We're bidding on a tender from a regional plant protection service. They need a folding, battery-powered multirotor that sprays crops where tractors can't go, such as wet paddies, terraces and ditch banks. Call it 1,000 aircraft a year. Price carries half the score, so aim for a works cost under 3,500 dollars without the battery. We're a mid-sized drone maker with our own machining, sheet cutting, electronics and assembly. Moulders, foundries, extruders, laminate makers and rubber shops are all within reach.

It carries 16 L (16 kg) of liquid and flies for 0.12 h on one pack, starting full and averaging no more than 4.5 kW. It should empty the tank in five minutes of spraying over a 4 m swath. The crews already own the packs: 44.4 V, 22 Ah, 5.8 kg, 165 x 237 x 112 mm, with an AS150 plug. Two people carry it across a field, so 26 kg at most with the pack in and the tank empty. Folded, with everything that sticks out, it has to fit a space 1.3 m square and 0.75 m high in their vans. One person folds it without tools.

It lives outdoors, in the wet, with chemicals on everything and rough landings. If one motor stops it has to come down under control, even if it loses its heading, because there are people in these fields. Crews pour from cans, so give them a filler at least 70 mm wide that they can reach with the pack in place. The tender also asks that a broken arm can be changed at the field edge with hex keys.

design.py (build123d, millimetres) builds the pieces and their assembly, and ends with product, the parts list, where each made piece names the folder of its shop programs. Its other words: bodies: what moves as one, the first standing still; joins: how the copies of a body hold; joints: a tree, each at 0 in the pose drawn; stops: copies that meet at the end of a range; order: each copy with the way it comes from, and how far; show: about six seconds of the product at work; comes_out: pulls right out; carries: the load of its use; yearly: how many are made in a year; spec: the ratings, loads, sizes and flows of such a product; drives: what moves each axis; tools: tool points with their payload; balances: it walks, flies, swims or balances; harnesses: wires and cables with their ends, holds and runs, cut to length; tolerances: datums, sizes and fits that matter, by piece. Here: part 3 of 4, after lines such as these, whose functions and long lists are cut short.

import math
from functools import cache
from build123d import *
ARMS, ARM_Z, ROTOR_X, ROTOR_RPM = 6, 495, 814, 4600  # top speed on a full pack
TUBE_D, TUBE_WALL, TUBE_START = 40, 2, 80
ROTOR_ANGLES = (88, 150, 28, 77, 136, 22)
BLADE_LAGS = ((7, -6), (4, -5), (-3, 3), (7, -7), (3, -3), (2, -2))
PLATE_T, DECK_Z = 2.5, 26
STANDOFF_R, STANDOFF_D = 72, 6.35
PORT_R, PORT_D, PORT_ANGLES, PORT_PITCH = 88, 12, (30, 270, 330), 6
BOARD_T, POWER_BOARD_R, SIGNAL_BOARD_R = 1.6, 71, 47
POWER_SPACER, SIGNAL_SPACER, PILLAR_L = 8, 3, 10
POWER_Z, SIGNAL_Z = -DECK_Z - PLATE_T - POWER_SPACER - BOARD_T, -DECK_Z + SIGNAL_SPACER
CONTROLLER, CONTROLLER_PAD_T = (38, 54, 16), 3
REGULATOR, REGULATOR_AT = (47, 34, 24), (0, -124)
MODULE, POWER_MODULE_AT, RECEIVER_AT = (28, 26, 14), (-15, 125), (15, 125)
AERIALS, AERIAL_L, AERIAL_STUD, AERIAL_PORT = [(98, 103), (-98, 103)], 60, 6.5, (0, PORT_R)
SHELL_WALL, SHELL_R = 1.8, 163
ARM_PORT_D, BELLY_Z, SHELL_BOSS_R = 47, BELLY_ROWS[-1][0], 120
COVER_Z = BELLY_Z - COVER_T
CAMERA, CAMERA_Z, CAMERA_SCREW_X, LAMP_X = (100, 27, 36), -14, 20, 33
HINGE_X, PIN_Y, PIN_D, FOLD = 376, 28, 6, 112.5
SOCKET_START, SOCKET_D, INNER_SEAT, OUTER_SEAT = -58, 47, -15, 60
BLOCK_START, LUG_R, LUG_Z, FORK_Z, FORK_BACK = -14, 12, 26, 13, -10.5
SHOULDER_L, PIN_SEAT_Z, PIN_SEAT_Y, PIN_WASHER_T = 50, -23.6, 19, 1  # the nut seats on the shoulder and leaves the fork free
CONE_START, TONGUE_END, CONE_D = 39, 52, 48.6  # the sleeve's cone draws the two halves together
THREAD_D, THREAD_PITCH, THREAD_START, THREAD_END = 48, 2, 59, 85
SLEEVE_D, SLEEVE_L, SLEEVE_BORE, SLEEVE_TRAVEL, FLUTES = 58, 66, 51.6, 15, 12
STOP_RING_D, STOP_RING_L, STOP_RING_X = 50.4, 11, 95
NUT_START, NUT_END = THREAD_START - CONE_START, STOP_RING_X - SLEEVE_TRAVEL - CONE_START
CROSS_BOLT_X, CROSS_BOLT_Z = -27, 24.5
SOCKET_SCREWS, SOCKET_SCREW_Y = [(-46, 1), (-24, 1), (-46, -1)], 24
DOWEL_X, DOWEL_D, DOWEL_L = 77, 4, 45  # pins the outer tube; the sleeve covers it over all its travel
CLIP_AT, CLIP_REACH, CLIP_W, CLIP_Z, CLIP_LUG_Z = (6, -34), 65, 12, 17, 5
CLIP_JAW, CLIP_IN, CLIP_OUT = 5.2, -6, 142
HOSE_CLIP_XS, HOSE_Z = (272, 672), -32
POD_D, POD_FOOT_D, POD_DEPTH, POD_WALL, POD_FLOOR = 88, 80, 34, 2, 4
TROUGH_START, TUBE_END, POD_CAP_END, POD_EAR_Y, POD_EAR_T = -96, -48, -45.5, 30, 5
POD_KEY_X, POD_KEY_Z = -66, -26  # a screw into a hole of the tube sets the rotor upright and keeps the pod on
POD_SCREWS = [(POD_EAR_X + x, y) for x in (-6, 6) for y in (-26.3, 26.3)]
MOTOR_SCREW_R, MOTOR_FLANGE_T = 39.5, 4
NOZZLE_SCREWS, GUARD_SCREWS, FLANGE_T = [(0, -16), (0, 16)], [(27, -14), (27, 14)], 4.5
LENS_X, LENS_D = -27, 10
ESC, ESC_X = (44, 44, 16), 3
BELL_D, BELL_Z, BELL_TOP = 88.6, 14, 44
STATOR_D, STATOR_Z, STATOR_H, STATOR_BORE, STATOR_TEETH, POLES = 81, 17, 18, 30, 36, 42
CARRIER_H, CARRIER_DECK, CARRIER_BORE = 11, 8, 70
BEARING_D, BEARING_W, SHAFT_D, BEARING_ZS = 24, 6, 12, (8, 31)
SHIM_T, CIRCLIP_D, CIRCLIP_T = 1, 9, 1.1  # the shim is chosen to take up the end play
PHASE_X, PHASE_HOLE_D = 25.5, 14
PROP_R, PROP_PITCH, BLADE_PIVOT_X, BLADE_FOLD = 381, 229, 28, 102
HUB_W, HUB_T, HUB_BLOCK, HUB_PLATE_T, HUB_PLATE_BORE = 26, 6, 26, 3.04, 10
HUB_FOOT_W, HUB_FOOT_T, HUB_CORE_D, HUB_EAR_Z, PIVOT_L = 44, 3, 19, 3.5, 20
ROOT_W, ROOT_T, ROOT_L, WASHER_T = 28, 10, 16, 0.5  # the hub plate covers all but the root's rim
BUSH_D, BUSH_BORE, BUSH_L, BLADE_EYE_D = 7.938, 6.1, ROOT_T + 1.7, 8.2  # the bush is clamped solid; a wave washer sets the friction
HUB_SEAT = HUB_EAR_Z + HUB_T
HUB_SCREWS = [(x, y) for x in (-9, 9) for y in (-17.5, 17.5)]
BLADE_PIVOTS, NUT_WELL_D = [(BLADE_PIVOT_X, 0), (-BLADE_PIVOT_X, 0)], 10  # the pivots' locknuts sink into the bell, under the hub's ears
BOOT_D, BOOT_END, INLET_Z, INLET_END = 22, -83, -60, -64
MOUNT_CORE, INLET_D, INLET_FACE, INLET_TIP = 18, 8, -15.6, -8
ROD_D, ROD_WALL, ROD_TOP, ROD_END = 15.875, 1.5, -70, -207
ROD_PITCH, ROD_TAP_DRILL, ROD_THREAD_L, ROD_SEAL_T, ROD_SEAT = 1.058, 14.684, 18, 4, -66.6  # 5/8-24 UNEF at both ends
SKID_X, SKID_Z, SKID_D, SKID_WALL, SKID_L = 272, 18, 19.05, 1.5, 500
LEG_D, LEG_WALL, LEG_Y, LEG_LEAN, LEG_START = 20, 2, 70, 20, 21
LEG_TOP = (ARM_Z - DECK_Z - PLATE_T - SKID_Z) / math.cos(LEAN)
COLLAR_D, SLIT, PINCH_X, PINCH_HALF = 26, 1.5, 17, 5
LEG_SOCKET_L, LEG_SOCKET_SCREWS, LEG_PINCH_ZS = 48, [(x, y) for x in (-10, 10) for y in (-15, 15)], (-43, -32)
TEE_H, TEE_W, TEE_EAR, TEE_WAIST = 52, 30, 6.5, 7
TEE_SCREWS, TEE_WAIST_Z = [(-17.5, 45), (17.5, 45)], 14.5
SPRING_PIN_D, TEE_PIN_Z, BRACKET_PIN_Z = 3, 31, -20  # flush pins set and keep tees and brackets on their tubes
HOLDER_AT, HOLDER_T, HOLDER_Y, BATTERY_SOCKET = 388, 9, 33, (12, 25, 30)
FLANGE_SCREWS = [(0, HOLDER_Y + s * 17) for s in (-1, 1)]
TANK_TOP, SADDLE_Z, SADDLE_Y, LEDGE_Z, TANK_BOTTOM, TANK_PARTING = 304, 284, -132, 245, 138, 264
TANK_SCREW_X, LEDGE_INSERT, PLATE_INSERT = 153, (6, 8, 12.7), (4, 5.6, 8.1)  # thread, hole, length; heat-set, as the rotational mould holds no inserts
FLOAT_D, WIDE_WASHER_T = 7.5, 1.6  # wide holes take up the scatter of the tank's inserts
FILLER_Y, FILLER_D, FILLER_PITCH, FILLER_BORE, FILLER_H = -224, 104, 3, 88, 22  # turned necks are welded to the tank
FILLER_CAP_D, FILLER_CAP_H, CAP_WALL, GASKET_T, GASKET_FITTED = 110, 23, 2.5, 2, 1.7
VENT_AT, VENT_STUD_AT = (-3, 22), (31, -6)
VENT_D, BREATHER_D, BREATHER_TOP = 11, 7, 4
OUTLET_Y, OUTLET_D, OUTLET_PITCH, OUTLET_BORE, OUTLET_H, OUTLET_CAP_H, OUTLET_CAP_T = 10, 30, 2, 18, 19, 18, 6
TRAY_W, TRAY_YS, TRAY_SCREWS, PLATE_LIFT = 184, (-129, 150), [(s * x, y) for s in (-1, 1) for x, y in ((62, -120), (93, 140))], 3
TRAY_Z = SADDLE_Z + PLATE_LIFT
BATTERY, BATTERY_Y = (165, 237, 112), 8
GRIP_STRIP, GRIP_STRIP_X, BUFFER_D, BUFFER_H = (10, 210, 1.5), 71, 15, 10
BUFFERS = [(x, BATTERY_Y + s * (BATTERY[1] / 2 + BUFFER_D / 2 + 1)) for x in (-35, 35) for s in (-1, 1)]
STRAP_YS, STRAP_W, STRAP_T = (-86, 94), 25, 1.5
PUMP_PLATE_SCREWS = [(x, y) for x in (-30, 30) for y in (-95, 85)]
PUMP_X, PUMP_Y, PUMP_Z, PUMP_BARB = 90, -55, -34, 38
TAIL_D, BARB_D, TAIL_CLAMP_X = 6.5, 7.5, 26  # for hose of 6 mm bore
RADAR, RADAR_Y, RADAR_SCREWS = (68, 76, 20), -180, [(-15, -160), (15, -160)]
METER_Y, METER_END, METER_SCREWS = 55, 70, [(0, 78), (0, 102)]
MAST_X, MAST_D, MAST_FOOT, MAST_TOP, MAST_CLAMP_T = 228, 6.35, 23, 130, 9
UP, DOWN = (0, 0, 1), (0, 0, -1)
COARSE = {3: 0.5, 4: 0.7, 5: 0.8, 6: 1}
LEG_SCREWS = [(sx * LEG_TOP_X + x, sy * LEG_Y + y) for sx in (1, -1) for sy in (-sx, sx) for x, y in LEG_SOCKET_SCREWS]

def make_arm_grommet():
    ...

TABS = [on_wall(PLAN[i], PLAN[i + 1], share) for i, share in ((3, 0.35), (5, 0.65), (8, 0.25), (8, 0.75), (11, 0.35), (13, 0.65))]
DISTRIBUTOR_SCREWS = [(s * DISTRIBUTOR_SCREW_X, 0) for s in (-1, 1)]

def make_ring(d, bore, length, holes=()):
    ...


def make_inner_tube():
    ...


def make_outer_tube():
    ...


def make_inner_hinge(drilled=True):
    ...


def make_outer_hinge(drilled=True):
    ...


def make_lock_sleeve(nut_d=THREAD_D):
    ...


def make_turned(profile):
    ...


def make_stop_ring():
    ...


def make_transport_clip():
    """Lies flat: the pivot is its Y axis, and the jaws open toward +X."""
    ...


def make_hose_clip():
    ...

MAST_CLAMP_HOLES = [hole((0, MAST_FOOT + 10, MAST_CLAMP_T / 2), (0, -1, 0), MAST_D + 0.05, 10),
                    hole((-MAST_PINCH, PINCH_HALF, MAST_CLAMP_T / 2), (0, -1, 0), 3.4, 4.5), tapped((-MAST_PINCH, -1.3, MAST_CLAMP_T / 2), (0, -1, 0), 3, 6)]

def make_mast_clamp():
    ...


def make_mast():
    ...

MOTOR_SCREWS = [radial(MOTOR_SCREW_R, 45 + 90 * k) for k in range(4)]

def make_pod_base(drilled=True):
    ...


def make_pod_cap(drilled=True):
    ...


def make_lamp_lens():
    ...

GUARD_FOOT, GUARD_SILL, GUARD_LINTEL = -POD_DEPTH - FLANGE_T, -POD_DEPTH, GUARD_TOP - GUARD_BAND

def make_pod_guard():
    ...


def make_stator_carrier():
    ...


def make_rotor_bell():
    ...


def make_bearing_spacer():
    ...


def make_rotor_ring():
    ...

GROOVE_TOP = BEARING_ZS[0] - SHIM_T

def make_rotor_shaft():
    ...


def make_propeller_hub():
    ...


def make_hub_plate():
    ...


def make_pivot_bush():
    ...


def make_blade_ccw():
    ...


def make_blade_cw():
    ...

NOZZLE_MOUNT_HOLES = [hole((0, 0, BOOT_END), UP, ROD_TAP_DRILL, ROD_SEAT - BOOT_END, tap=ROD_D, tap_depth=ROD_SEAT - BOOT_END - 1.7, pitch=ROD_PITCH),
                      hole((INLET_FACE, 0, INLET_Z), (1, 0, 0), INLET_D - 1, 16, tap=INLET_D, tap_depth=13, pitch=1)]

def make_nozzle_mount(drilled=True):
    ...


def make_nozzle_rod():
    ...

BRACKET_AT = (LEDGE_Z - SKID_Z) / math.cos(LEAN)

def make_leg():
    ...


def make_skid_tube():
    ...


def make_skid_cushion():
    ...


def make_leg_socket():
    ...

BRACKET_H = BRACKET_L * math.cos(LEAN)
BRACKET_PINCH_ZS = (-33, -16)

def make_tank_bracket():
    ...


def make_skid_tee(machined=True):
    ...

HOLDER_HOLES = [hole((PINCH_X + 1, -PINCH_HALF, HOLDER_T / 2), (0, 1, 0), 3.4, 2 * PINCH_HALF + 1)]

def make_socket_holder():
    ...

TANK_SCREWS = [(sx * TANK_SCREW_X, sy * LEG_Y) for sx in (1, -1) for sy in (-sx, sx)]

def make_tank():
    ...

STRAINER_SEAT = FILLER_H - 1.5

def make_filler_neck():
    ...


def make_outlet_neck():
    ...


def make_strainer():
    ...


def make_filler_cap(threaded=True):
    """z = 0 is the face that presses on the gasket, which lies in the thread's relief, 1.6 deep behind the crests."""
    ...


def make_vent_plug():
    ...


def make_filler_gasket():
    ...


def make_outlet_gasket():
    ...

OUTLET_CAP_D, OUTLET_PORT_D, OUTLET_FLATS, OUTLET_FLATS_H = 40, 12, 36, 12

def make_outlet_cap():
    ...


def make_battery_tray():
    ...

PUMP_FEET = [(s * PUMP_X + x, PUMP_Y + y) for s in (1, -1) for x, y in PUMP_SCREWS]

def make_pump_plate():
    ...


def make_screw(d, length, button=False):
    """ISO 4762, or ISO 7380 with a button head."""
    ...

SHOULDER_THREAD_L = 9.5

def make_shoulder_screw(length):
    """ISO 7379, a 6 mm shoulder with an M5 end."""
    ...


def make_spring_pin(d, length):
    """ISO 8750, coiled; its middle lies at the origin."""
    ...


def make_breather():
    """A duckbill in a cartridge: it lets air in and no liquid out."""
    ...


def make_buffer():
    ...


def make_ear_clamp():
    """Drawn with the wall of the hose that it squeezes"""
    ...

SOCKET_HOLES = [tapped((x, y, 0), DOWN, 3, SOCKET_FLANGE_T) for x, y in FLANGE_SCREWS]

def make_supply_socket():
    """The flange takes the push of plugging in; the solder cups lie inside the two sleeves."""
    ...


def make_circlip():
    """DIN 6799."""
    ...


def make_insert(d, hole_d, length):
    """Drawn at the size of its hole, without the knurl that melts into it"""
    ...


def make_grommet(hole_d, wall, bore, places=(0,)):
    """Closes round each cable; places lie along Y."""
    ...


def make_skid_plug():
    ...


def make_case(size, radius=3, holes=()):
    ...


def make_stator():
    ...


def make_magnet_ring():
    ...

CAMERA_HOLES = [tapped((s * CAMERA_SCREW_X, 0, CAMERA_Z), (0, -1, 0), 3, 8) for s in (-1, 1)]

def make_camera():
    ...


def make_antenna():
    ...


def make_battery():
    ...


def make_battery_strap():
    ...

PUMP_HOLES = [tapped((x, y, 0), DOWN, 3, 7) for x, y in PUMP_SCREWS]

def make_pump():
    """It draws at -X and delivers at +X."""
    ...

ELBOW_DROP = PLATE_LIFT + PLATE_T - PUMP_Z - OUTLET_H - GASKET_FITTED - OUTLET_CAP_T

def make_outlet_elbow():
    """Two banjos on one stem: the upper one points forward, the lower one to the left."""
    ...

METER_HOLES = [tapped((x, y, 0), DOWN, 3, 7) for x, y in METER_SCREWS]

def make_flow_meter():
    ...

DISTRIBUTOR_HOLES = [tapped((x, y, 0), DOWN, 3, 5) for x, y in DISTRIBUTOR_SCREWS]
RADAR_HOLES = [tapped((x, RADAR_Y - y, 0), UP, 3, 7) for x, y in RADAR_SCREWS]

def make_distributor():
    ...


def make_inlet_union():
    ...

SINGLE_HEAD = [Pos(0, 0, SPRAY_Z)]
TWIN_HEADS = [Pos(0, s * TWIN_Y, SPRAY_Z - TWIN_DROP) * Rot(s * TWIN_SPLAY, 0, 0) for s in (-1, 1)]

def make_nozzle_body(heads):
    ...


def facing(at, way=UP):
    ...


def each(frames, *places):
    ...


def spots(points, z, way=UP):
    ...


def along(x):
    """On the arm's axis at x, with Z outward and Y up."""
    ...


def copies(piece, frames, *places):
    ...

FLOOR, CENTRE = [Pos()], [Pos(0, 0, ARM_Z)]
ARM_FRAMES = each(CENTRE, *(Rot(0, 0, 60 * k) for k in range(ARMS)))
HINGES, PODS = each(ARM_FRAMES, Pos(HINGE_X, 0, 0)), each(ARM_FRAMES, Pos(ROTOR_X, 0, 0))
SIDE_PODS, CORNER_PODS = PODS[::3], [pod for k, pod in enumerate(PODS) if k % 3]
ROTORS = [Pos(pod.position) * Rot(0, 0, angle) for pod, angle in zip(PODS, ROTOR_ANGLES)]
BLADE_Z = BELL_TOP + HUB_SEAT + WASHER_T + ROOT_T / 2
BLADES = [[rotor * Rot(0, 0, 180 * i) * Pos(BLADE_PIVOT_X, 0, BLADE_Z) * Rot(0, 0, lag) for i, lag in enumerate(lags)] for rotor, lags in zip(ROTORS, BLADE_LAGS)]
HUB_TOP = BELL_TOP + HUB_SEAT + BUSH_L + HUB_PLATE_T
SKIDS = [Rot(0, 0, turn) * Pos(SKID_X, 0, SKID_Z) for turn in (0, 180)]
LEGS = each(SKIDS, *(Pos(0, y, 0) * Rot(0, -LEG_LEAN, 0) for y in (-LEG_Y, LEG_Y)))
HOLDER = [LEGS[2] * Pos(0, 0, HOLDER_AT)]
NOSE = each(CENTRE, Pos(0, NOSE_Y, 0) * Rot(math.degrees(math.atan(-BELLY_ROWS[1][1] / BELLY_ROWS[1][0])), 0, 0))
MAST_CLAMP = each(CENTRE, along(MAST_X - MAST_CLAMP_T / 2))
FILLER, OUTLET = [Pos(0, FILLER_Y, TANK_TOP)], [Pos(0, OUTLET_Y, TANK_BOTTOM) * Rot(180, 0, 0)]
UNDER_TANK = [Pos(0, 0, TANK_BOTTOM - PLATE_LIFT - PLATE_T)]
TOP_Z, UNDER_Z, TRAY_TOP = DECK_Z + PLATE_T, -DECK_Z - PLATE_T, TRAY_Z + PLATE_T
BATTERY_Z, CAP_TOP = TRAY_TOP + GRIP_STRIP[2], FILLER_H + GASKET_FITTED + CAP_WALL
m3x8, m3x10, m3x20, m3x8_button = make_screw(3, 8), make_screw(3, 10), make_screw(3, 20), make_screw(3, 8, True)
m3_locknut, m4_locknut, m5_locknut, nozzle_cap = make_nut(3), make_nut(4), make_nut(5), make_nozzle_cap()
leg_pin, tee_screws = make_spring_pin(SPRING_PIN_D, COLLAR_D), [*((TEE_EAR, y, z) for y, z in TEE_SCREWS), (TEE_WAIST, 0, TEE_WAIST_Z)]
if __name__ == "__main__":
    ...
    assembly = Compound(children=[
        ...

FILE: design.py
        *copies(make_arm_grommet(), ARM_FRAMES, along(SHELL_R)),  # Arm grommet
        *copies(make_camera(), NOSE),  # Camera
        *copies(make_turned([(0, 0), (9, 0), (9, 2), (6, 3.2), (0, 3.8)]), NOSE, *spots([(s * LAMP_X, 2 - CAMERA[1]) for s in (-1, 1)], CAMERA_Z - 2, (0, -1, 0))),  # Camera window
        *copies(m3x8, NOSE, *spots([(s * CAMERA_SCREW_X, SHELL_WALL) for s in (-1, 1)], CAMERA_Z, (0, 1, 0))),  # Camera screw
        *copies(make_distributor(), CENTRE, Pos(0, 0, COVER_Z)),  # Distributor
        *copies(make_screw(3, 6, True), CENTRE, *spots(DISTRIBUTOR_SCREWS, BELLY_Z)),  # Distributor screw
        *copies(make_inner_tube(), ARM_FRAMES, along(TUBE_START)),  # Inner tube
        *copies(make_inner_hinge(), HINGES),  # Inner hinge
        *copies(make_screw(4, 55), HINGES, Pos(CROSS_BOLT_X, 0, CROSS_BOLT_Z)),  # Cross bolt
        *copies(m4_locknut, HINGES, facing((CROSS_BOLT_X, 0, -CROSS_BOLT_Z), DOWN)),  # Cross bolt nut
        *copies(make_screw(3, 6, True), HINGES, *(facing((x, s * SOCKET_SCREW_Y, 0), (0, s, 0)) for x, s in SOCKET_SCREWS)),  # Hinge screw
        *copies(make_outer_hinge(), HINGES),  # Outer hinge
        *copies(make_shoulder_screw(SHOULDER_L), HINGES, Pos(0, PIN_Y, LUG_Z)),  # Hinge pin
        *copies(make_ring(10, 5.3, PIN_WASHER_T), HINGES, facing((0, PIN_Y, LUG_Z - SHOULDER_L), DOWN)),  # Pin washer
        *copies(m5_locknut, HINGES, facing((0, PIN_Y, LUG_Z - SHOULDER_L - PIN_WASHER_T), DOWN)),  # Pin nut
        *copies(make_lock_sleeve(), HINGES, along(CONE_START)),  # Lock sleeve
        *copies(make_stop_ring(), HINGES, along(STOP_RING_X)),  # Stop ring

        *copies(make_transport_clip(), HINGES, Location(Plane((*CLIP_AT, 0), (-1, 0, 0), (0, 1, 0)))),  # Transport clip
        *copies(make_screw(4, 40), HINGES, Pos(*CLIP_AT, CLIP_Z)),  # Clip screw
        *copies(m4_locknut, HINGES, facing((*CLIP_AT, -CLIP_Z), DOWN)),  # Clip nut
        *copies(make_outer_tube(), HINGES, along(OUTER_SEAT)),  # Outer tube
        *copies(make_spring_pin(DOWEL_D, DOWEL_L), HINGES, Pos(DOWEL_X, 0, 0)),  # Tube pin
        *copies(make_hose_clip(), ARM_FRAMES, *(along(x) for x in HOSE_CLIP_XS)),  # Hose clip
        *copies(make_mast_clamp(), MAST_CLAMP),  # Mast clamp
        *copies(m3x10, MAST_CLAMP, facing(MAST_CLAMP_HOLES[1]["at"], (0, 1, 0))),  # Mast screw
        *copies(make_mast(), CENTRE, Pos(MAST_X, 0, MAST_FOOT)),  # Mast
        *copies(make_antenna(), CENTRE, Pos(MAST_X, 0, MAST_TOP)),  # Satellite antenna
        *copies(make_pod_base(), PODS),  # Pod base
        *copies(make_pod_cap(), PODS),  # Pod cap
        *copies(m3x10, PODS, *spots(POD_SCREWS, POD_EAR_T)),  # Pod screw
        *copies(make_screw(4, 8, True), PODS, facing((POD_KEY_X, 0, POD_KEY_Z), DOWN)),  # Pod locating screw
        *copies(make_case(ESC, 6), PODS, Pos(ESC_X, 0, POD_FLOOR - POD_DEPTH)),  # Speed controller
        *copies(make_lamp_lens(), PODS, Pos(LENS_X, 0, -POD_DEPTH)),  # Lamp lens
        *copies(make_pod_guard(), PODS),  # Pod guard
        *copies(m3x8, PODS, *spots(GUARD_SCREWS + NOZZLE_SCREWS, GUARD_FOOT, DOWN)),  # Pod floor screw
        *copies(make_stator_carrier(), PODS),  # Stator carrier
        *copies(m3x10, PODS, *spots(MOTOR_SCREWS, -MOTOR_FLANGE_T, DOWN)),  # Carrier screw
        *copies(make_grommet(PHASE_HOLE_D, CARRIER_H - CARRIER_DECK, PHASE_HOLE_D - 3), PODS, Pos(PHASE_X, 0, CARRIER_DECK)),  # Phase grommet
        *copies(make_stator(), PODS),  # Motor stator
        *copies(make_ring(BEARING_D, 16.4, BEARING_W), PODS, *(Pos(0, 0, z) for z in BEARING_ZS)),  # Bearing outer ring
        *copies(make_ring(15.8, SHAFT_D, BEARING_W), ROTORS, *(Pos(0, 0, z) for z in BEARING_ZS)),  # Bearing inner ring
        *copies(make_bearing_spacer(), ROTORS, Pos(0, 0, BEARING_ZS[0] + BEARING_W)),  # Bearing spacer
        *copies(make_rotor_shaft(), ROTORS),  # Rotor shaft
        *copies(make_rotor_bell(), ROTORS),  # Rotor bell
        *copies(make_rotor_ring(), ROTORS, Pos(0, 0, BELL_Z)),  # Rotor ring
        *copies(make_magnet_ring(), ROTORS),  # Rotor magnets
        *copies(make_ring(16, SHAFT_D + 0.1, SHIM_T), ROTORS, Pos(0, 0, GROOVE_TOP)),  # Shim
        *copies(make_circlip(), ROTORS, Pos(0, 0, GROOVE_TOP - CIRCLIP_T)),  # Circlip
        *copies(make_propeller_hub(), ROTORS, Pos(0, 0, BELL_TOP)),  # Propeller hub
        *copies(make_hub_plate(), ROTORS, Pos(0, 0, HUB_TOP - HUB_PLATE_T)),  # Hub plate
        *copies(m3x8, ROTORS, *spots(HUB_SCREWS, BELL_TOP + HUB_FOOT_T)),  # Hub screw
        *copies(make_shoulder_screw(PIVOT_L), ROTORS, *spots(BLADE_PIVOTS, HUB_TOP)),  # Pivot bolt
        *copies(m5_locknut, ROTORS, *spots(BLADE_PIVOTS, BELL_TOP + HUB_EAR_Z, DOWN)),  # Pivot nut
        *copies(make_pivot_bush(), ROTORS, *spots(BLADE_PIVOTS, BELL_TOP + HUB_SEAT)),  # Pivot bush
        *copies(make_ring(20, BLADE_EYE_D, WASHER_T), ROTORS, *spots(BLADE_PIVOTS, BELL_TOP + HUB_SEAT), *spots(BLADE_PIVOTS, BLADE_Z + ROOT_T / 2)),  # Thrust washer
        *copies(make_ring(18, BLADE_EYE_D, BUSH_L - ROOT_T - 2 * WASHER_T), ROTORS, *spots(BLADE_PIVOTS, BLADE_Z + ROOT_T / 2 + WASHER_T)),  # Wave washer
        *copies(make_blade_ccw(), [place for pair in BLADES[0::2] for place in pair]),  # Propeller blade CCW
        *copies(make_blade_cw(), [place for pair in BLADES[1::2] for place in pair]),  # Propeller blade CW
        *copies(make_nozzle_mount(), PODS),  # Nozzle mount
        *copies(make_inlet_union(), PODS, Pos(0, 0, INLET_Z)),  # Inlet union
        *copies(make_nozzle_rod(), PODS, Pos(0, 0, ROD_END)),  # Nozzle rod
        *copies(make_ring(14.5, 11.5, ROD_SEAL_T), PODS, Pos(0, 0, ROD_SEAT - ROD_SEAL_T)),  # Rod seal
        *copies(make_nozzle_body(SINGLE_HEAD), CORNER_PODS),  # Nozzle body
        *copies(nozzle_cap, CORNER_PODS, *SINGLE_HEAD),  # Nozzle cap
        *copies(make_nozzle_body(TWIN_HEADS), SIDE_PODS),  # Twin nozzle body
        *copies(nozzle_cap, each(SIDE_PODS, *TWIN_HEADS), Rot(0, 0, 90)),  # Twin nozzle cap
        *copies(make_leg_socket(), LEGS, Pos(0, 0, LEG_TOP)),  # Leg socket
        *copies(m3x10, CENTRE, *spots(LEG_SCREWS, -DECK_Z)),  # Leg socket screw
        *copies(m3x10, LEGS, *(facing((PINCH_X, -PINCH_HALF, LEG_TOP + z), (0, -1, 0)) for z in LEG_PINCH_ZS)),  # Leg pinch screw
        *copies(make_leg(), LEGS, Pos(0, 0, LEG_START)),  # Leg tube
        *copies(make_skid_tee(), LEGS),  # Skid tee
        *copies(make_ring(7, 3.2, WASHER_T), LEGS, *(facing((s * x, y, z), (s, 0, 0)) for s in (1, -1) for x, y, z in tee_screws)),  # Tee washer
        *copies(m3x20, LEGS, *(facing((x + WASHER_T, y, z), (1, 0, 0)) for x, y, z in tee_screws[:2])),  # Tee ear screw
        *copies(m3x20, LEGS, facing((TEE_WAIST + WASHER_T, 0, TEE_WAIST_Z), (1, 0, 0))),  # Tee waist screw
        *copies(m3_locknut, LEGS, *(facing((-x - WASHER_T, y, z), (-1, 0, 0)) for x, y, z in tee_screws)),  # Tee nut
        *copies(leg_pin, LEGS, *(facing((0, 0, z), (1, 0, 0)) for z in (0, TEE_PIN_Z))),  # Tee pin
        *copies(make_skid_tube(), SKIDS, Pos(0, -SKID_L / 2, 0) * Rot(0, -LEG_LEAN, 0) * Rot(-90, 0, 0)),  # Skid tube
        *copies(make_skid_cushion(), SKIDS, *(facing((0, s * (SKID_L / 2 + 3), 0), (0, -s, 0)) for s in (-1, 1))),  # Skid cushion
        *copies(make_skid_plug(), SKIDS, *(facing((0, s * SKID_L / 2, 0), (0, s, 0)) for s in (-1, 1))),  # Skid end cap
        *copies(make_tank_bracket(), LEGS, Pos(0, 0, BRACKET_AT)),  # Tank bracket
        *copies(leg_pin, LEGS, facing((0, 0, BRACKET_AT + BRACKET_PIN_Z), (0, 1, 0))),  # Bracket pin
        *copies(m3x10, LEGS, *(facing((PINCH_X, -PINCH_HALF, BRACKET_AT + z), (0, -1, 0)) for z in BRACKET_PINCH_ZS)),  # Bracket pinch screw
        *copies(make_socket_holder(), HOLDER),  # Socket holder
        *copies(make_screw(3, 16), HOLDER, facing(HOLDER_HOLES[0]["at"], (0, -1, 0))),  # Holder screw
        *copies(m3_locknut, HOLDER, Pos(0, 2 * PINCH_HALF, 0) * facing(HOLDER_HOLES[0]["at"], (0, 1, 0))),  # Holder nut
        *copies(make_supply_socket(), HOLDER),  # Supply socket
        *copies(make_screw(3, 12), HOLDER, *spots(FLANGE_SCREWS, HOLDER_T)),  # Flange screw
        *copies(make_tank(), FLOOR),  # Tank
        *copies(make_insert(*LEDGE_INSERT), FLOOR, *spots(TANK_SCREWS, LEDGE_Z, DOWN)),  # Ledge insert
        *copies(make_ring(12, 6.4, 1.6), FLOOR, *spots(TANK_SCREWS, LEDGE_Z - BRACKET_H, DOWN)),  # Tank washer
        *copies(make_screw(6, 45), FLOOR, *spots(TANK_SCREWS, LEDGE_Z - BRACKET_H - 1.6, DOWN)),  # Tank screw
        *copies(make_insert(*PLATE_INSERT), FLOOR, *spots(TRAY_SCREWS, SADDLE_Z), *spots(PUMP_PLATE_SCREWS, TANK_BOTTOM, DOWN)),  # Plate insert
        *copies(make_filler_neck(), FILLER),  # Filler neck
        *copies(make_strainer(), FILLER, Pos(0, 0, STRAINER_SEAT)),  # Strainer
        *copies(make_filler_gasket(), FILLER, Pos(0, 0, FILLER_H)),  # Filler gasket
        *copies(make_filler_cap(), FILLER, Pos(0, 0, FILLER_H + GASKET_FITTED)),  # Filler cap
        *copies(make_vent_plug(), FILLER, Pos(0, 0, CAP_TOP)),  # Vent plug
        *copies(make_breather(), FILLER, Pos(*VENT_AT, CAP_TOP + BREATHER_TOP)),  # Breather valve
        *copies(make_outlet_neck(), OUTLET),  # Outlet neck
        *copies(make_outlet_gasket(), OUTLET, Pos(0, 0, OUTLET_H)),  # Outlet gasket
        *copies(make_outlet_cap(), OUTLET, Pos(0, 0, OUTLET_H + GASKET_FITTED)),  # Outlet cap
        *copies(make_outlet_elbow(), UNDER_TANK, Pos(0, OUTLET_Y, PUMP_Z)),  # Outlet elbow
        *copies(make_battery_tray(), FLOOR, Pos(0, 0, TRAY_Z)),  # Battery tray
        *copies(make_ring(12, 4.3, PLATE_LIFT), FLOOR, *spots(TRAY_SCREWS, SADDLE_Z), *spots(PUMP_PLATE_SCREWS, TANK_BOTTOM, DOWN)),  # Plate spacer
        *copies(make_ring(12, 4.3, WIDE_WASHER_T), spots(TRAY_SCREWS, TRAY_TOP) + each(UNDER_TANK, *spots(PUMP_PLATE_SCREWS, 0, DOWN))),  # Plate washer
        *copies(make_screw(4, 12, True), FLOOR, *spots(TRAY_SCREWS, TRAY_TOP + WIDE_WASHER_T)),  # Tray screw
        *copies(make_case(GRIP_STRIP), FLOOR, *(Pos(s * GRIP_STRIP_X, BATTERY_Y, TRAY_TOP) for s in (-1, 1))),  # Grip strip
        *copies(make_buffer(), FLOOR, *spots(BUFFERS, TRAY_TOP)),  # Battery stop
        *copies(make_screw(4, 6, True), FLOOR, *spots(BUFFERS, TRAY_Z, DOWN)),  # Stop screw
        *copies(make_battery(), FLOOR, Pos(0, BATTERY_Y, BATTERY_Z)),  # Battery
        *copies(make_battery_strap(), FLOOR, *(Pos(0, y, BATTERY_Z) for y in STRAP_YS)),  # Strap
        *copies(make_pump_plate(), UNDER_TANK),  # Pump plate
        *copies(make_screw(4, 12, True), UNDER_TANK, *spots(PUMP_PLATE_SCREWS, -WIDE_WASHER_T, DOWN)),  # Pump plate screw
        *copies(make_pump(), UNDER_TANK, *(Pos(s * PUMP_X, PUMP_Y, 0) for s in (1, -1))),  # Pump
        *copies(make_ear_clamp(), UNDER_TANK, *(Pos(s * PUMP_X + x, PUMP_Y, PUMP_Z) for s in (1, -1) for x in (-TAIL_CLAMP_X, TAIL_CLAMP_X))),  # Hose clamp
        *copies(make_flow_meter(), UNDER_TANK),  # Flow meter
        *copies(make_case(RADAR, 6, RADAR_HOLES), UNDER_TANK, Pos(0, RADAR_Y, 0) * Rot(180, 0, 0)),  # Height radar
        *copies(m3x8_button, UNDER_TANK, *spots(PUMP_FEET + RADAR_SCREWS + METER_SCREWS, PLATE_T)),  # Pump screw
    ])


# ---- The product

def made(material, finish, *names, **more):
    return {name: {"folder": name.lower().replace(" ", "_"), "material": material, "finish": finish, **more} for name in names}


def bought(what, *names, **more):
    return {name: {"bought": what, **more} for name in names}


def thread(male, d, pitch, start, end):
    return {"male": male, "d": d, "pitch": pitch, "from": list(start), "to": list(end)}


def threads_of(holes):
    return [thread(False, h["tap"], h.get("pitch") or COARSE[h["tap"]], h["at"], Vector(h["at"]) + Vector(h["along"]) * h["tap_depth"]) for h in holes]


def shoulder_screw(name, length, grams):
    return bought(f"shoulder screw ISO 7379 6x{length} M5", name, material="stainless steel 304", finish="stainless steel", grams=grams,
                  threads=[thread(True, 5, COARSE[5], (0, 0, -length), (0, 0, -length - SHOULDER_THREAD_L))])


def tank_insert(name, d, hole_d, length, grams):
    return bought(f"heat-set insert M{d}x{length}, knurl {hole_d + 0.7:g}, for a {hole_d} mm hole", name, material="stainless steel 303", finish="stainless steel", grams=grams,
                  threads=[thread(False, d, COARSE[d], (0, 0, 0), (0, 0, -length))])


def of(name, k, count=1):
    """The copies of a piece that belong to arm, leg or skid k."""
    return [f"{name}-{k * count + i + 1}" for i in range(count)]


def one(name, k=0):
    return f"{name}-{k + 1}"


def point(frame, *p):
    return [round(v, 3) for v in (frame * Pos(*p)).position]


def way(frame, *v):
    return [round(c, 6) for c in (frame * Pos(*v)).position - frame.position]


def put(names, side=UP, travel=40):
    return {"put": [names] if isinstance(names, str) else names, "from": list(side), "travel": travel}


def group(name, first, steps, side, travel):
    return [{"group": name, "steps": [{"put": [first]}, *steps]}, put("@" + name, side, travel)]


def blades(k):
    return of("Propeller blade CW" if k % 2 else "Propeller blade CCW", k // 2, 2)


def nozzle(k):
    n = k - 1 - k // 3
    return [one("Nozzle body", n), one("Nozzle cap", n)] if k % 3 else [one("Twin nozzle body", k // 3), *of("Twin nozzle cap", k // 3, 2)]


CARBON, PHENOLIC = "carbon fibre laminate", "phenolic laminate"
NYLON = "PA6-GF30"
ALLOY, BLACK, ANODISED = "aluminium 6061-T6", "#1b1b1d plastic", "#1d1d20 anodised"
MOTOR = "frameless outrunner motor 8118, 36 slots and 42 poles, 110 rpm/V, 44.4 V"  # 4880 rpm unloaded; 29 A at the rated torque, 58 A at the peak
NOZZLE_THREAD = [thread(False, ROD_D, ROD_PITCH, (0, 0, ROD_END + 15), (0, 0, ROD_END))]

PIECES = {
    **made(CARBON, "#262729 plastic", "Bottom plate", "Top plate"),
    **made(PHENOLIC, "#262729 plastic", "Hatch plate", "Battery tray", "Pump plate", "Inner tube", "Outer tube", "Leg tube"),
    **made("ASA", "#f1f1f6 plastic", "Canopy", "Lower shell", "Service cover"),
    **made(ALLOY, ANODISED, "Clamp saddle", "Clamp cap", "Standoff", "Mast clamp", "Stator carrier", "Rotor bell", "Skid tube", "Leg socket", "Tank bracket"),
    **made(ALLOY, ANODISED, "Nozzle rod", threads=[thread(True, ROD_D, ROD_PITCH, (0, 0, z), (0, 0, z + ROD_THREAD_L)) for z in (0, ROD_TOP - ROD_END - ROD_THREAD_L)]),
    **made("aluminium 7075-T6", ANODISED, "Propeller hub", "Hub plate", "Mast"),
    **made(ALLOY, "aluminium", "Stop ring", "Bearing spacer"),
    **made("aluminium A380", "black paint", "Pod base", "Pod cap"),
    **made(NYLON, BLACK, "Inner hinge", "Pod guard", "Skid tee"),
    **made(NYLON, BLACK, "Nozzle mount", threads=threads_of(NOZZLE_MOUNT_HOLES)),
    **made(NYLON, BLACK, "Outer hinge", threads=[thread(True, THREAD_D, THREAD_PITCH, (THREAD_START, 0, 0), (THREAD_END, 0, 0))]),
    **made(NYLON, BLACK, "Lock sleeve", threads=[thread(False, THREAD_D, THREAD_PITCH, (0, 0, NUT_START), (0, 0, NUT_END))]),
    **made(NYLON, "#303338 plastic", "Propeller blade CCW", "Propeller blade CW"),
    **made("PA6", BLACK, "Transport clip", "Socket holder"),
    **made("TPE", BLACK, "Hose clip"),
    **made("rubber EPDM", "black rubber", "Arm grommet", "Filler gasket", "Outlet gasket"),
    **made("foam", "black foam", "Skid cushion", "Leg seal"),
    **made("stainless steel 303", "stainless steel", "Rotor shaft", "Pivot bush"),
    **made("mild steel S235", "black paint", "Rotor ring"),
    **made("PC", "clear", "Lamp lens"),
    **made("FR4", BLACK, "Power board", "Signal board"),
    **made("HDPE", "#ececea plastic", "Tank"),
    **made("HDPE", "#ececea plastic", "Filler neck", threads=[thread(True, FILLER_D, FILLER_PITCH, (0, 0, 2 + 1.5 * FILLER_PITCH), (0, 0, FILLER_H))]),
    **made("HDPE", "#ececea plastic", "Outlet neck", threads=[thread(True, OUTLET_D, OUTLET_PITCH, (0, 0, 5), (0, 0, OUTLET_H))]),
    **made("PP", "#0c6ad2 plastic", "Filler cap", threads=[thread(False, FILLER_D, FILLER_PITCH, (0, 0, -1.5 * FILLER_PITCH), (0, 0, CAP_WALL - FILLER_CAP_H))]),
    **made("PP", BLACK, "Outlet cap", threads=[thread(False, OUTLET_D, OUTLET_PITCH, (0, 0, -3), (0, 0, OUTLET_CAP_T - OUTLET_CAP_H)),
                                               thread(False, OUTLET_PORT_D, 1, (0, 0, 0), (0, 0, OUTLET_CAP_T))]),
    **made("PP", "white plastic", "Strainer"),
    **made("TPE", "#cfe2f5 plastic", "Vent plug"),
    **bought("ISO4762 M3x8", "Top plate screw", "Bottom plate screw", "Camera screw", "Pod floor screw", "Hub screw"),
    **bought("ISO4762 M3x10", "Retaining screw", "Hatch screw", "Mast screw", "Pod screw", "Carrier screw", "Leg socket screw", "Leg pinch screw", "Bracket pinch screw"),
    **bought("ISO4762 M3x12", "Limit screw", "Flange screw"), **bought("ISO4762 M3x16", "Holder screw"), **bought("ISO4762 M3x20", "Board screw", "Tee ear screw", "Tee waist screw"),
    **bought("ISO4762 M3x25", "Clamp screw"), **bought("ISO4762 M4x40", "Clip screw"), **bought("ISO4762 M4x55", "Cross bolt"),
    **bought("ISO4762 M6x45", "Tank screw"), **bought("ISO7380 M3x6", "Distributor screw", "Cover screw", "Hinge screw"), **bought("ISO7380 M3x8", "Canopy screw", "Pump screw"),
    **bought("ISO7380 M4x12", "Tray screw", "Pump plate screw"), **bought("ISO7380 M4x8", "Pod locating screw"), **bought("ISO7380 M4x6", "Stop screw"),
    **bought("TAPPING 2.9x9.5", "Shell screw"), **bought("ISO4035 M6x0.75", "Aerial nut"),
    **bought("ISO10511 M3", "Limit nut", "Holder nut", "Tee nut"), **bought("ISO10511 M4", "Cross bolt nut", "Clip nut"),
    **bought("ISO7040 M5", "Pin nut", "Pivot nut"), **bought("ISO7089 M6", "Tank washer"), **bought("DIN6799 9", "Circlip"),
    **bought("ISO7089 M3", "Tee washer"), **bought("ISO7089 M5", "Pin washer"), **bought("INSERT M3x3", "Tab insert"),
    **tank_insert("Ledge insert", *LEDGE_INSERT, 3), **tank_insert("Plate insert", *PLATE_INSERT, 1.1),
    **shoulder_screw("Hinge pin", SHOULDER_L, 15), **shoulder_screw("Pivot bolt", PIVOT_L, 8.4),
    **bought("coiled spring pin ISO 8750 4x45", "Tube pin", material="stainless spring steel 301", finish="stainless steel", grams=2.8),
    **bought("coiled spring pin ISO 8750 3x26", "Tee pin", "Bracket pin", material="stainless spring steel 301", finish="stainless steel", grams=0.9),
    **bought("one-ear hose clamp 7.8 to 9.5 mm", "Hose clamp", material="stainless steel 304", finish="stainless steel", grams=1),
    **bought("duckbill check valve cartridge 7 mm, lets air in from 5 mbar", "Breather valve", material="PP", finish="white plastic", grams=0.4),
    **bought("rubber buffer 15x10 with an M4 steel nut plate", "Battery stop", material="rubber EPDM", finish="black rubber", grams=4, threads=[thread(False, 4, COARSE[4], (0, 0, 0), (0, 0, 5))]),
    **bought("self-adhesive rubber strip 10x1.5, 210 long", "Grip strip", material="rubber EPDM", finish="black rubber", grams=4),
    **bought("BEARING 6901", "Bearing outer ring", "Bearing inner ring"),
    **bought("thick washer 4.3x12x1.6", "Plate washer", material="stainless steel 304", finish="stainless steel", grams=1.2),
    **bought("shim washer 12x16x1", "Shim", material="stainless steel 304", finish="stainless steel", grams=0.7),
    **bought("single-wave spring washer 8.2x18x0.3, 1.7 free, 35 N at 0.7", "Wave washer", material="stainless spring steel 301", finish="stainless steel", grams=0.5),
    **bought("nylon thrust washer 8.2x20x0.5", "Thrust washer", material="PA6", finish="white plastic", grams=0.2),
    **bought("hexagon pillar M3x10, tapped through", "Board pillar", material="stainless steel 303", finish="stainless steel", grams=1.6,
             threads=[thread(False, 3, COARSE[3], (0, 0, 0), (0, 0, PILLAR_L))]),
    **bought("nylon spacer 3.2x6x8", "Long spacer", material="PA6", finish="white plastic", grams=0.2),
    **bought("nylon spacer 3.2x6x3", "Short spacer", material="PA6", finish="white plastic", grams=0.1),
    **bought("nylon spacer 4.3x12x3", "Plate spacer", material="PA6", finish=BLACK, grams=0.3),
    **bought("rubber grommet for a 14 mm hole", "Phase grommet", material="rubber EPDM", finish="black rubber", grams=0.5),
    **bought("rubber sealing washer 11.5x14.5x4", "Rod seal", material="rubber EPDM", finish="black rubber", grams=0.3),
    **bought("membrane grommet for a 16 mm hole, pierced for each cable", "Cable grommet", "Pump grommet", "Meter grommet", material="rubber EPDM", finish="black rubber", grams=1),
    **bought("membrane grommet for a 30 mm hole, pierced for each cable", "Lead grommet", material="rubber EPDM", finish="black rubber", grams=3),
    **bought("ribbed end cap for 3/4 inch tube", "Skid end cap", material="LDPE", finish=BLACK, grams=2),
    **bought("self-adhesive damping foam pad 38x54x3", "Damping pad", material="foam", finish="grey foam", grams=1),
    **bought("hook-and-loop strap 25 mm", "Strap", material="fabric", finish="black fabric", grams=14),
    **bought(MOTOR, "Motor stator", material="copper", finish="copper", grams=340),
    **bought(MOTOR, "Rotor magnets", material="steel", finish="nickel", grams=70),
    **bought("potted sensorless FOC speed controller (ESC) 80 A, 22 to 52 V, with 100 V bridge, input capacitors and position LED", "Speed controller", material="aluminium", finish=BLACK, grams=70),
    **bought("crop-spraying flight controller with IMU, barometer, low-battery return and landing, and a 1 A limiter on each port, 5 V 2 W", "Flight controller",
             material="aluminium", finish="grey paint", grams=56),
    **bought("power module, 15 to 100 V in, 5 V 5 A out, fused, reporting the pack voltage on CAN", "Power module", material="aluminium", finish="grey paint", grams=25),
    **bought("2.4 GHz control and video receiver with two U.FL aerial sockets, 5 V 2 W", "Receiver", material="ABS", finish=BLACK, grams=18),
    **bought("2.4 GHz whip aerial with sealed M6 bulkhead stud and U.FL coax lead", "Aerial", material="ASA", finish=BLACK, grams=7,
             threads=[thread(True, 6, 0.75, (0, 0, 0), (0, 0, AERIAL_STUD))]),
    **bought("pump speed regulator, 15 to 60 V in, 12 V 6 A out, current-limited, off without its PWM command, dry-run output from the pump current", "Pump regulator",
             material="ABS", finish=BLACK, grams=72),
    **bought("GNSS antenna with compass, 5 V", "Satellite antenna", material="ASA", finish="#f4f4f4 plastic", grams=42),
    **bought("FPV camera with two LED lamps, 5 V 3 W", "Camera", material="ASA", finish=BLACK, grams=70, threads=threads_of(CAMERA_HOLES)),
    **bought("FPV camera with two LED lamps, 5 V 3 W", "Camera window", material="PC", finish="#e4e6e4 plastic", grams=1),
    **bought("24 GHz height radar, 5 V 1.5 W", "Height radar", material="ASA", finish=BLACK, grams=95, threads=threads_of(RADAR_HOLES)),
    **bought("lithium polymer battery 12S 44.4 V 22 Ah with BMS protection and thermistor", "Battery", material="PC", finish="#b9b6b0 plastic", grams=5800),
    **bought("AS150 anti-spark socket in a flanged, sleeved housing, two poles, 150 A", "Supply socket", material="PA6", finish="#c9381f plastic", grams=26, threads=threads_of(SOCKET_HOLES)),
    **bought("diaphragm pump 12 V 25 W, 3.5 L/min, with check valves, suppression and tails for 6 mm bore", "Pump", material="PP", finish=BLACK, grams=270, threads=threads_of(PUMP_HOLES)),
    **bought("turbine flow meter 5 V with 8 mm push-fit inlet tee", "Flow meter", material="acetal (POM)", finish=BLACK, grams=55, threads=threads_of(METER_HOLES)),
    **bought("push-fit distributor, 8 mm to 6 x 6 mm", "Distributor", material="acetal (POM)", finish=BLACK, grams=36, threads=threads_of(DISTRIBUTOR_HOLES)),
    **bought("push-fit double banjo elbow 8 mm, M12x1 with seal", "Outlet elbow", material="acetal (POM)", finish=BLACK, grams=15,
             threads=[thread(True, OUTLET_PORT_D, 1, (0, 0, ELBOW_DROP), (0, 0, ELBOW_DROP + OUTLET_CAP_T))]),
    **bought("push-fit long stud union 6 mm, M8x1 with seal", "Inlet union", material="PA6", finish=BLACK, grams=6,
             threads=[thread(True, INLET_D, 1, (INLET_FACE, 0, 0), (INLET_TIP, 0, 0))]),
    **bought("flat-fan spray nozzle with inlet seal, anti-drip valve, strainer and bayonet cap", "Nozzle body", material="PA6", finish=BLACK, grams=30, threads=NOZZLE_THREAD),
    **bought("flat-fan spray nozzle with inlet seal, anti-drip valve, strainer and bayonet cap", "Nozzle cap", material="acetal (POM)", finish="#14a863 plastic", grams=8),
    **bought("twin flat-fan spray nozzle with inlet seal, anti-drip valve, strainers and bayonet caps", "Twin nozzle body", material="PA6", finish=BLACK, grams=38, threads=NOZZLE_THREAD),
    **bought("twin flat-fan spray nozzle with inlet seal, anti-drip valve, strainers and bayonet caps", "Twin nozzle cap", material="acetal (POM)", finish="#14a863 plastic", grams=8),
}

UNLOCKED = 360 * SLEEVE_TRAVEL / THREAD_PITCH
HANDS = [-1 if k % 2 else 1 for k in range(ARMS)]


def parked(k, turns=0):
    """Rotor k with its hub across the arm, and both blades folded along it."""
    angle = (60 * k + 90 - ROTOR_ANGLES[k] + 180) % 360 - 180
    return {f"rotor {k + 1}": angle + 360 * turns * HANDS[k]}, {f"blade {k + 1}a": 90 - BLADE_LAGS[k][0], f"blade {k + 1}b": -90 - BLADE_LAGS[k][1]}

def arm_bodies(k):
    n = k + 1
    arm = ["Outer hinge", "Outer tube", "Stop ring", "Pod base", "Pod cap", "Speed controller", "Lamp lens", "Pod guard", "Stator carrier", "Motor stator",
           "Phase grommet", "Nozzle mount", "Inlet union", "Nozzle rod", "Rod seal", "Tube pin", "Pod locating screw"]
    rotor = ["Rotor shaft", "Rotor bell", "Rotor ring", "Rotor magnets", "Bearing spacer", "Shim", "Circlip", "Propeller hub", "Hub plate"]
    return {f"arm {n}": [*(one(name, k) for name in arm), of("Hose clip", k, 2)[1], *of("Pod screw", k, 4), *of("Pod floor screw", k, 4), *of("Carrier screw", k, 4),
                         *of("Bearing outer ring", k, 2), *nozzle(k)],
            f"sleeve {n}": of("Lock sleeve", k), f"clip {n}": of("Transport clip", k),
            f"rotor {n}": [*(one(name, k) for name in rotor), *of("Bearing inner ring", k, 2), *of("Hub screw", k, 4), *of("Pivot bolt", k, 2),
                           *of("Pivot nut", k, 2), *of("Pivot bush", k, 2), *of("Thrust washer", k, 4), *of("Wave washer", k, 2)],
            f"blade {n}a": blades(k)[:1], f"blade {n}b": blades(k)[1:]}


def arm_joints(k):
    n, hinge, neighbour = k + 1, HINGES[k], (k + 1) % ARMS + 1
    stowed = {name: value for j in range(ARMS) for part in parked(j) for name, value in part.items()}
    return [{"name": f"fold {n}", "type": "hinge", "on": "frame", "moves": f"arm {n}", "at": point(hinge, 0, PIN_Y, 0), "axis": UP, "range": [0, FOLD],
             "after": {**stowed, f"lock {n}": UNLOCKED, f"lock {neighbour}": UNLOCKED, f"fold {neighbour}": 70}, "holds_by": [one("Lock sleeve", k), one("Inner hinge", k)]},
            {"name": f"lock {n}", "type": "screw", "on": f"arm {n}", "moves": f"sleeve {n}", "at": point(hinge, THREAD_START, 0, 0), "axis": way(hinge, 1, 0, 0),
             "pitch": THREAD_PITCH, "range": [0, UNLOCKED]},
            {"name": f"clip {n}", "type": "hinge", "on": "frame", "moves": f"clip {n}", "at": point(hinge, *CLIP_AT, 0), "axis": UP, "range": [CLIP_IN, CLIP_OUT],
             "holds_by": [one("Transport clip", k), one("Inner hinge", k)]},
            {"name": f"rotor {n}", "type": "hinge", "on": f"arm {n}", "moves": f"rotor {n}", "at": point(PODS[k], 0, 0, STATOR_Z), "axis": UP},
            *({"name": f"blade {n}{ab}", "type": "hinge", "on": f"rotor {n}", "moves": f"blade {n}{ab}", "at": point(BLADES[k][i], 0, 0, 0), "axis": UP,
               "range": [-BLADE_FOLD - BLADE_LAGS[k][i], BLADE_FOLD - BLADE_LAGS[k][i]], "holds_by": [of("Thrust washer", k, 4)[i], blades(k)[i]]} for i, ab in enumerate("ab"))]


def arm_stops(k):
    halves = [one("Outer hinge", k), one("Inner hinge", k)]
    return [{"joint": f"fold {k + 1}", "at": 0, "between": halves}, {"joint": f"fold {k + 1}", "at": FOLD, "between": halves},
            {"joint": f"lock {k + 1}", "at": 0, "between": [one("Lock sleeve", k), halves[1]]},
            {"joint": f"lock {k + 1}", "at": UNLOCKED, "between": [one("Lock sleeve", k), one("Stop ring", k)]},
            {"joint": f"clip {k + 1}", "at": CLIP_OUT, "between": [one("Transport clip", k), halves[1]]}]


def arm_joins(k):
    pairs = [("Inner tube", "Inner hinge", "glue"), ("Outer tube", "Outer hinge", "glue"), ("Stop ring", "Outer hinge", "glue"), ("Arm grommet", "Inner tube", "press"),
             ("Speed controller", "Pod base", "glue"), ("Lamp lens", "Pod base", "glue"), ("Motor stator", "Stator carrier", "glue"),
             ("Rotor shaft", "Rotor bell", "press"), ("Rotor ring", "Rotor bell", "press"), ("Rotor magnets", "Rotor ring", "glue"),
             ("Tube pin", "Outer hinge", "press"), ("Phase grommet", "Stator carrier", "press")]
    return [*([one(a, k), one(b, k), how] for a, b, how in pairs),
            *([half, one("Inner tube", k), "clamp"] for half in of("Clamp saddle", k, 2) + of("Clamp cap", k, 2)),
            *([half, one("Outer tube", k), "clamp"] for half in of("Pod base", k) + of("Pod cap", k)),
            *([clip, one(tube, k), "press"] for clip, tube in zip(of("Hose clip", k, 2), ("Inner tube", "Outer tube"))),
            *([ring, one("Stator carrier", k), "press"] for ring in of("Bearing outer ring", k, 2))]


# The speed controllers are bedded in heat-conducting epoxy, so that the pod is their heat sink; other modules are stuck on with foam tape
# Screws that end in metal with no locknut take medium thread locker; it is not listed as a join
# Blades are paired within 0.1 g, and each bell and propeller is balanced to G6.3; the order has no step for it
PORT_GROMMETS = ["Cable grommet-1", "Pump grommet-1", "Meter grommet-1"]
JOINS = [*(join for k in range(ARMS) for join in arm_joins(k)),
         *([one(name, k), one("Leg tube", k), "clamp"] for k in range(4) for name in ("Leg socket", "Skid tee", "Tank bracket")),
         *([one(name, k), one("Skid tube", k // 2), how] for k in range(4) for name, how in (("Skid tee", "clamp"), ("Skid cushion", "press"), ("Skid end cap", "press"))),
         *([name, "Lower shell-1", "press"] for name in [*of("Tab insert", 0, 6), *PORT_GROMMETS]), ["Lead grommet-1", "Service cover-1", "press"],
         *([pin, one(name, k), "press"] for k in range(4) for name, pins in (("Skid tee", of("Tee pin", k, 2)), ("Tank bracket", of("Bracket pin", k))) for pin in pins),
         *([one("Leg seal", k), "Lower shell-1", "glue"] for k in range(4)), *([one("Hose clamp", k), one("Pump", k // 2), "crimp"] for k in range(4)),
         *([name, "Battery tray-1", "glue"] for name in of("Grip strip", 0, 2)), ["Breather valve-1", "Vent plug-1", "press"],
         *([name, "Tank-1", "press"] for name in of("Ledge insert", 0, 4) + of("Plate insert", 0, 8)),
         *([name, "Bottom plate-1", "glue"] for name in ("Power module-1", "Receiver-1", "Pump regulator-1")),
         ["Damping pad-1", "Signal board-1", "glue"], ["Flight controller-1", "Damping pad-1", "glue"],
         ["Mast clamp-1", "Inner tube-1", "clamp"], ["Mast-1", "Mast clamp-1", "glue"], ["Satellite antenna-1", "Mast-1", "glue"],
         ["Socket holder-1", "Leg tube-3", "clamp"],
         ["Filler neck-1", "Tank-1", "weld"], ["Outlet neck-1", "Tank-1", "weld"], ["Strainer-1", "Filler neck-1", "rests"],
         ["Vent plug-1", "Filler cap-1", "press"], ["Filler gasket-1", "Filler cap-1", "press"], *([strap, "Battery-1", "tie"] for strap in of("Strap", 0, 2))]


def body_steps():
    shell = [*(put(one("Tab insert", i), tab.z_dir, 10) for i, tab in enumerate(TABS)), put(PORT_GROMMETS, DOWN, 10), put(of("Aerial", 0, 2), DOWN), put(of("Aerial nut", 0, 2)),
             put(["Camera-1", *of("Camera window", 0, 2)], (0, -1, 0)), put(of("Camera screw", 0, 2), way(NOSE[0], 0, 1, 0), 12)]
    cover = [put("Lead grommet-1", DOWN, 10), put("Distributor-1", DOWN), put(of("Distributor screw", 0, 2))]
    return [{"put": ["Bottom plate-1"]}, put(of("Clamp saddle", 0, 12) + of("Standoff", 0, 6)), put(of("Bottom plate screw", 0, 30) + of("Limit screw", 0, 6), DOWN),
            put(of("Limit nut", 0, 6)), put(of("Short spacer", 0, 4)), put("Signal board-1", UP, 60), put(of("Board screw", 0, 4)), put(of("Long spacer", 0, 4), DOWN),
            *group("power", "Power board-1", [], DOWN, 40), put(of("Board pillar", 0, 4), DOWN),
            *group("belly", "Lower shell-1", shell, DOWN, 80), put(of("Shell screw", 0, 6)), put("Receiver-1", UP, 60),
            *group("cover", "Service cover-1", cover, DOWN, 30), put(of("Cover screw", 0, 4), DOWN),
            *(put(one("Leg socket", k), way(leg, 0, 0, -1), 60) for k, leg in enumerate(LEGS)), put(of("Leg socket screw", 0, 16)),
            *(put(one("Leg seal", k), way(leg, 0, 0, -1), 60) for k, leg in enumerate(LEGS)),
            put(["Damping pad-1", "Power module-1", "Pump regulator-1"], UP, 60), put("Flight controller-1", UP, 60)]


def skid_steps(side):
    skid, leg = SKIDS[side], LEGS[2 * side]
    up, down, out, back, across = (way(leg, *v) for v in (UP, DOWN, (1, 0, 0), (-1, 0, 0), (0, -1, 0)))
    washers = of("Tee washer", side, 12)
    steps = [*(put(of(name, side, 2)[i], way(skid, 0, s, 0), 220) for name in ("Skid tee", "Skid end cap", "Skid cushion") for i, s in enumerate((-1, 1))),
             put(of("Leg tube", side, 2), up), put(of("Tee pin", side, 4), out), put(washers[:3] + washers[6:9], out),
             put(of("Tee ear screw", side, 4) + of("Tee waist screw", side, 2), out), put(washers[3:6] + washers[9:], back), put(of("Tee nut", side, 6), back),
             put(of("Tank bracket", side, 2), up, 300), put(of("Bracket pin", side, 2), across), put(of("Bracket pinch screw", side, 4), across, 15)]
    if side:
        steps += [*group("supply", "Socket holder-1", [put("Supply socket-1", down), put(of("Flange screw", 0, 2), up)], up, 120),
                  put("Holder screw-1", across, 20), put("Holder nut-1", way(leg, 0, 1, 0), 10)]
    return [*group(f"skid {side + 1}", one("Skid tube", side), steps, down, 70), put(of("Leg pinch screw", side, 4), across, 40)]


def tank_steps():
    pumps = [put([*of("Pump", 0, 2), "Flow meter-1", "Height radar-1"], DOWN), put(of("Pump screw", 0, 12))]
    inserts = of("Plate insert", 0, 8)
    tray = [put(of("Grip strip", 0, 2) + of("Battery stop", 0, 4)), put(of("Stop screw", 0, 4), DOWN)]
    tank = [put(inserts[:4]), put(inserts[4:] + of("Ledge insert", 0, 4), DOWN, 20), put("Filler neck-1"), put("Outlet neck-1", DOWN), put("Strainer-1", UP, 60),
            put(of("Plate spacer", 1, 4), DOWN), *group("pump deck", "Pump plate-1", pumps, DOWN, 60), put(of("Plate washer", 1, 4), DOWN), put(of("Pump plate screw", 0, 4), DOWN),
            put("Outlet gasket-1", DOWN), put("Outlet cap-1", DOWN), put("Outlet elbow-1", DOWN),
            put(of("Plate spacer", 0, 4)), *group("tray", "Battery tray-1", tray, UP, 40), put(of("Plate washer", 0, 4)), put(of("Tray screw", 0, 4))]
    return [group("tank", "Tank-1", tank, UP, 0)[0], {"put": ["@tank"], "path": [[0, 0, 1], [0, -450, 0]]},
            put(of("Tank washer", 0, 4), DOWN), put(of("Tank screw", 0, 4), DOWN, 50),
            *group("cap", "Filler cap-1", [put("Vent plug-1"), put(["Breather valve-1", "Filler gasket-1"], DOWN)], UP, 30)]


def arm_steps(k):
    n, frame = k + 1, ARM_FRAMES[k]
    out, back = way(frame, 1, 0, 0), way(frame, -1, 0, 0)
    inner_clip, outer_clip = of("Hose clip", k, 2)
    outer = [put(one("Outer tube", k), out, 60), put(one("Tube pin", k), UP, 50), put(one("Lock sleeve", k), out, 360), put(one("Stop ring", k), out, 310), put(outer_clip, out, 120)]
    mast = [put("Mast clamp-1", back, 170), put("Mast screw-1")] * (k == 0)
    arm = [put(one("Inner tube", k), back, 60), put(one("Cross bolt", k), UP, 60), put(one("Cross bolt nut", k), DOWN),
           *(put(screw, way(frame, 0, s, 0), 10) for screw, (_, s) in zip(of("Hinge screw", k, 3), SOCKET_SCREWS)),
           put(one("Outer hinge", k), out, 80), put(one("Hinge pin", k), UP, 70), put(one("Pin washer", k), DOWN), put(one("Pin nut", k), DOWN), *outer,
           put(one("Transport clip", k), way(frame, 0, -1, 0)), put(one("Clip screw", k), UP, 50), put(one("Clip nut", k), DOWN),
           put(inner_clip, back, 210), *mast, put(one("Arm grommet", k), back, 100)]
    pod = [put(one("Lamp lens", k), DOWN), put(one("Speed controller", k))]
    return [*group(f"arm {n}", one("Inner hinge", k), arm, out, 100), put(of("Clamp cap", k, 2)), put(of("Clamp screw", k, 4) + of("Retaining screw", k)),
            *group(f"pod {n}", one("Pod base", k), pod, DOWN, 40), put(one("Pod locating screw", k), DOWN), put(one("Pod cap", k)), put(of("Pod screw", k, 4))]


def motor_steps(k):
    n = k + 1
    lower, upper = zip(of("Bearing outer ring", k, 2), of("Bearing inner ring", k, 2))
    bell = [put(one("Rotor shaft", k), UP, 50), put(one("Rotor ring", k), DOWN), put(one("Rotor magnets", k), DOWN)]
    motor = [put(list(lower), DOWN), put(one("Bearing spacer", k)), put(list(upper)), put(one("Phase grommet", k), DOWN), put(one("Motor stator", k)),
             *group(f"bell {n}", one("Rotor bell", k), bell, UP, 50),
             put(one("Shim", k), DOWN), {"put": of("Circlip", k), "path": [way(ROTORS[k], -16, 0, 0), [0, 0, -20]]}]
    drop = [put(one("Inlet union", k), way(PODS[k], -1, 0, 0)), put(one("Rod seal", k), DOWN), put(one("Nozzle rod", k), DOWN), put(nozzle(k), DOWN)]
    return [*group(f"motor {n}", one("Stator carrier", k), motor, UP, 40), put(of("Carrier screw", k, 4), DOWN, 50), put(one("Pod guard", k), DOWN, 70),
            *group(f"drop {n}", one("Nozzle mount", k), drop, DOWN, 30), put(of("Pod floor screw", k, 4), DOWN, 90)]


def propeller_steps(k):
    washers = of("Thrust washer", k, 4)
    steps = [put(of("Pivot bush", k, 2)), put(washers[:2]), put(blades(k)), put(washers[2:]), put(of("Wave washer", k, 2)), put(one("Hub plate", k)),
             put(of("Pivot bolt", k, 2)), put(of("Pivot nut", k, 2), DOWN)]
    return [*group(f"propeller {k + 1}", one("Propeller hub", k), steps, UP, 30), put(of("Hub screw", k, 4))]


ORDER = [*body_steps(), *skid_steps(0), *skid_steps(1), *tank_steps(), *(step for k in range(ARMS) for step in arm_steps(k)),
         *(step for k in range(ARMS) for step in motor_steps(k)), put("Mast-1"), put("Satellite antenna-1"),
         put(of("Hose clamp", 0, 4)[::2], (-1, 0, 0), 16), put(of("Hose clamp", 0, 4)[1::2], (1, 0, 0), 16),
         put("Top plate-1"), put(of("Top plate screw", 0, 24)), put("Hatch plate-1"), put(of("Hatch screw", 0, 6)),
         put("Canopy-1", UP, 70), *(put(one("Canopy screw", i), tab.z_dir, 15) for i, tab in enumerate(TABS)),
         *(step for k in range(ARMS) for step in propeller_steps(k)),
         {"put": ["Battery-1"], "path": [[0, 0, BUFFER_H - 1], [0, 350, 0]]}, {"put": of("Strap", 0, 2), "in_place": "threaded"}]

# Rails: 44.4 V from the battery through the supply socket (the only isolator) to the power board, 100 A in hover at 36 kg;
#   a full tank takes about 110 A at lift-off, an empty one 55 A. Only the pack's own protection lies ahead of the drives.
#   Behind a 5 A fuse each: the pump regulator (12 V, 4.2 A), and the power module (5 V, 2 A, through the flight controller to the sensors,
#   each behind a 1 A limiter). The power module measures the pack's voltage; the flight controller warns at 43.8 V, returns at 43.2 and lands at 42.
# Each motor: its phase leads from the speed controller in its pod, which takes supply and throttle from the arm's loom.
# Pumps: one cable each from the regulator, which the flight controller commands and which reports a dry tank.
# Receiver, satellite antenna, camera, height radar, flow meter: one cable each to the flight controller.
# There is no stop button: the motors stop on radio disarm or when the throttle signal is lost.
BODY, DECK = CENTRE[0], UNDER_TANK[0]
FRONT, BACK, RIGHT, LEFT = (0, -1, 0), (0, 1, 0), (1, 0, 0), (-1, 0, 0)
CONTROLLER_TOP, ARCH_Z = SIGNAL_Z + BOARD_T + CONTROLLER_PAD_T + CONTROLLER[2], 17
MODULE_TOP, REGULATOR_TOP, ESC_TOP = MODULE[2] - DECK_Z, REGULATOR[2] - DECK_Z, POD_FLOOR - POD_DEPTH + ESC[2]
CORE_COLOURS = {"+5V": "red", "GND": "black"}


def end(copy, by, frame, at, out, row=RIGHT, **more):
    return {"on": copy, "by": by, "at": point(frame, *at), "out": way(frame, *out), "row": way(frame, *row), **more}


def hold(frame, at, direction, **how):
    return {"at": point(frame, *at), "along": way(frame, *direction), **how}


def led(frame, *points):
    return [point(frame, *p) for p in points]


def leg_tie(k, side, z, stand_off=2.6):
    return hold(LEGS[k], (0, side * (LEG_D / 2 + stand_off), z), UP, tie=one("Leg tube", k))


def leg_ties(k, side):
    return {name: leg_tie(k, side, z) for name, z in (("low", 185), ("middle", 280), ("high", 370))}


def up_the_leg(k, side):
    return ["low", 97, point(LEGS[k], 0, side * 17, BRACKET_AT - 15), "middle", 90, "high"]


def controller_port(x, y, pins):
    return end("Flight controller-1", f"JST GH {pins}", BODY, (x, y, CONTROLLER_TOP), UP, keyed="labelled")


def in_grommet(name, port, y, **more):
    return {"grommet": hold(port, (0, y, 1), UP, by=one(name), **more)}


def past_standoff(port, side):
    """From a grommet up through the bottom plate."""
    return led(port * Pos(0, 0, -BELLY_Z), (0, 3 * side, -DECK_Z), (0, 5 * side, 0), (STANDOFF_R - PORT_R, 8 * side, ARCH_Z))


def poles(a, b, size, amps, net="+48V"):
    return [["GND", f"{a}.1", f"{b}.1", f"{size} black silicone", amps], [net, f"{a}.2", f"{b}.2", f"{size} red silicone", amps]]
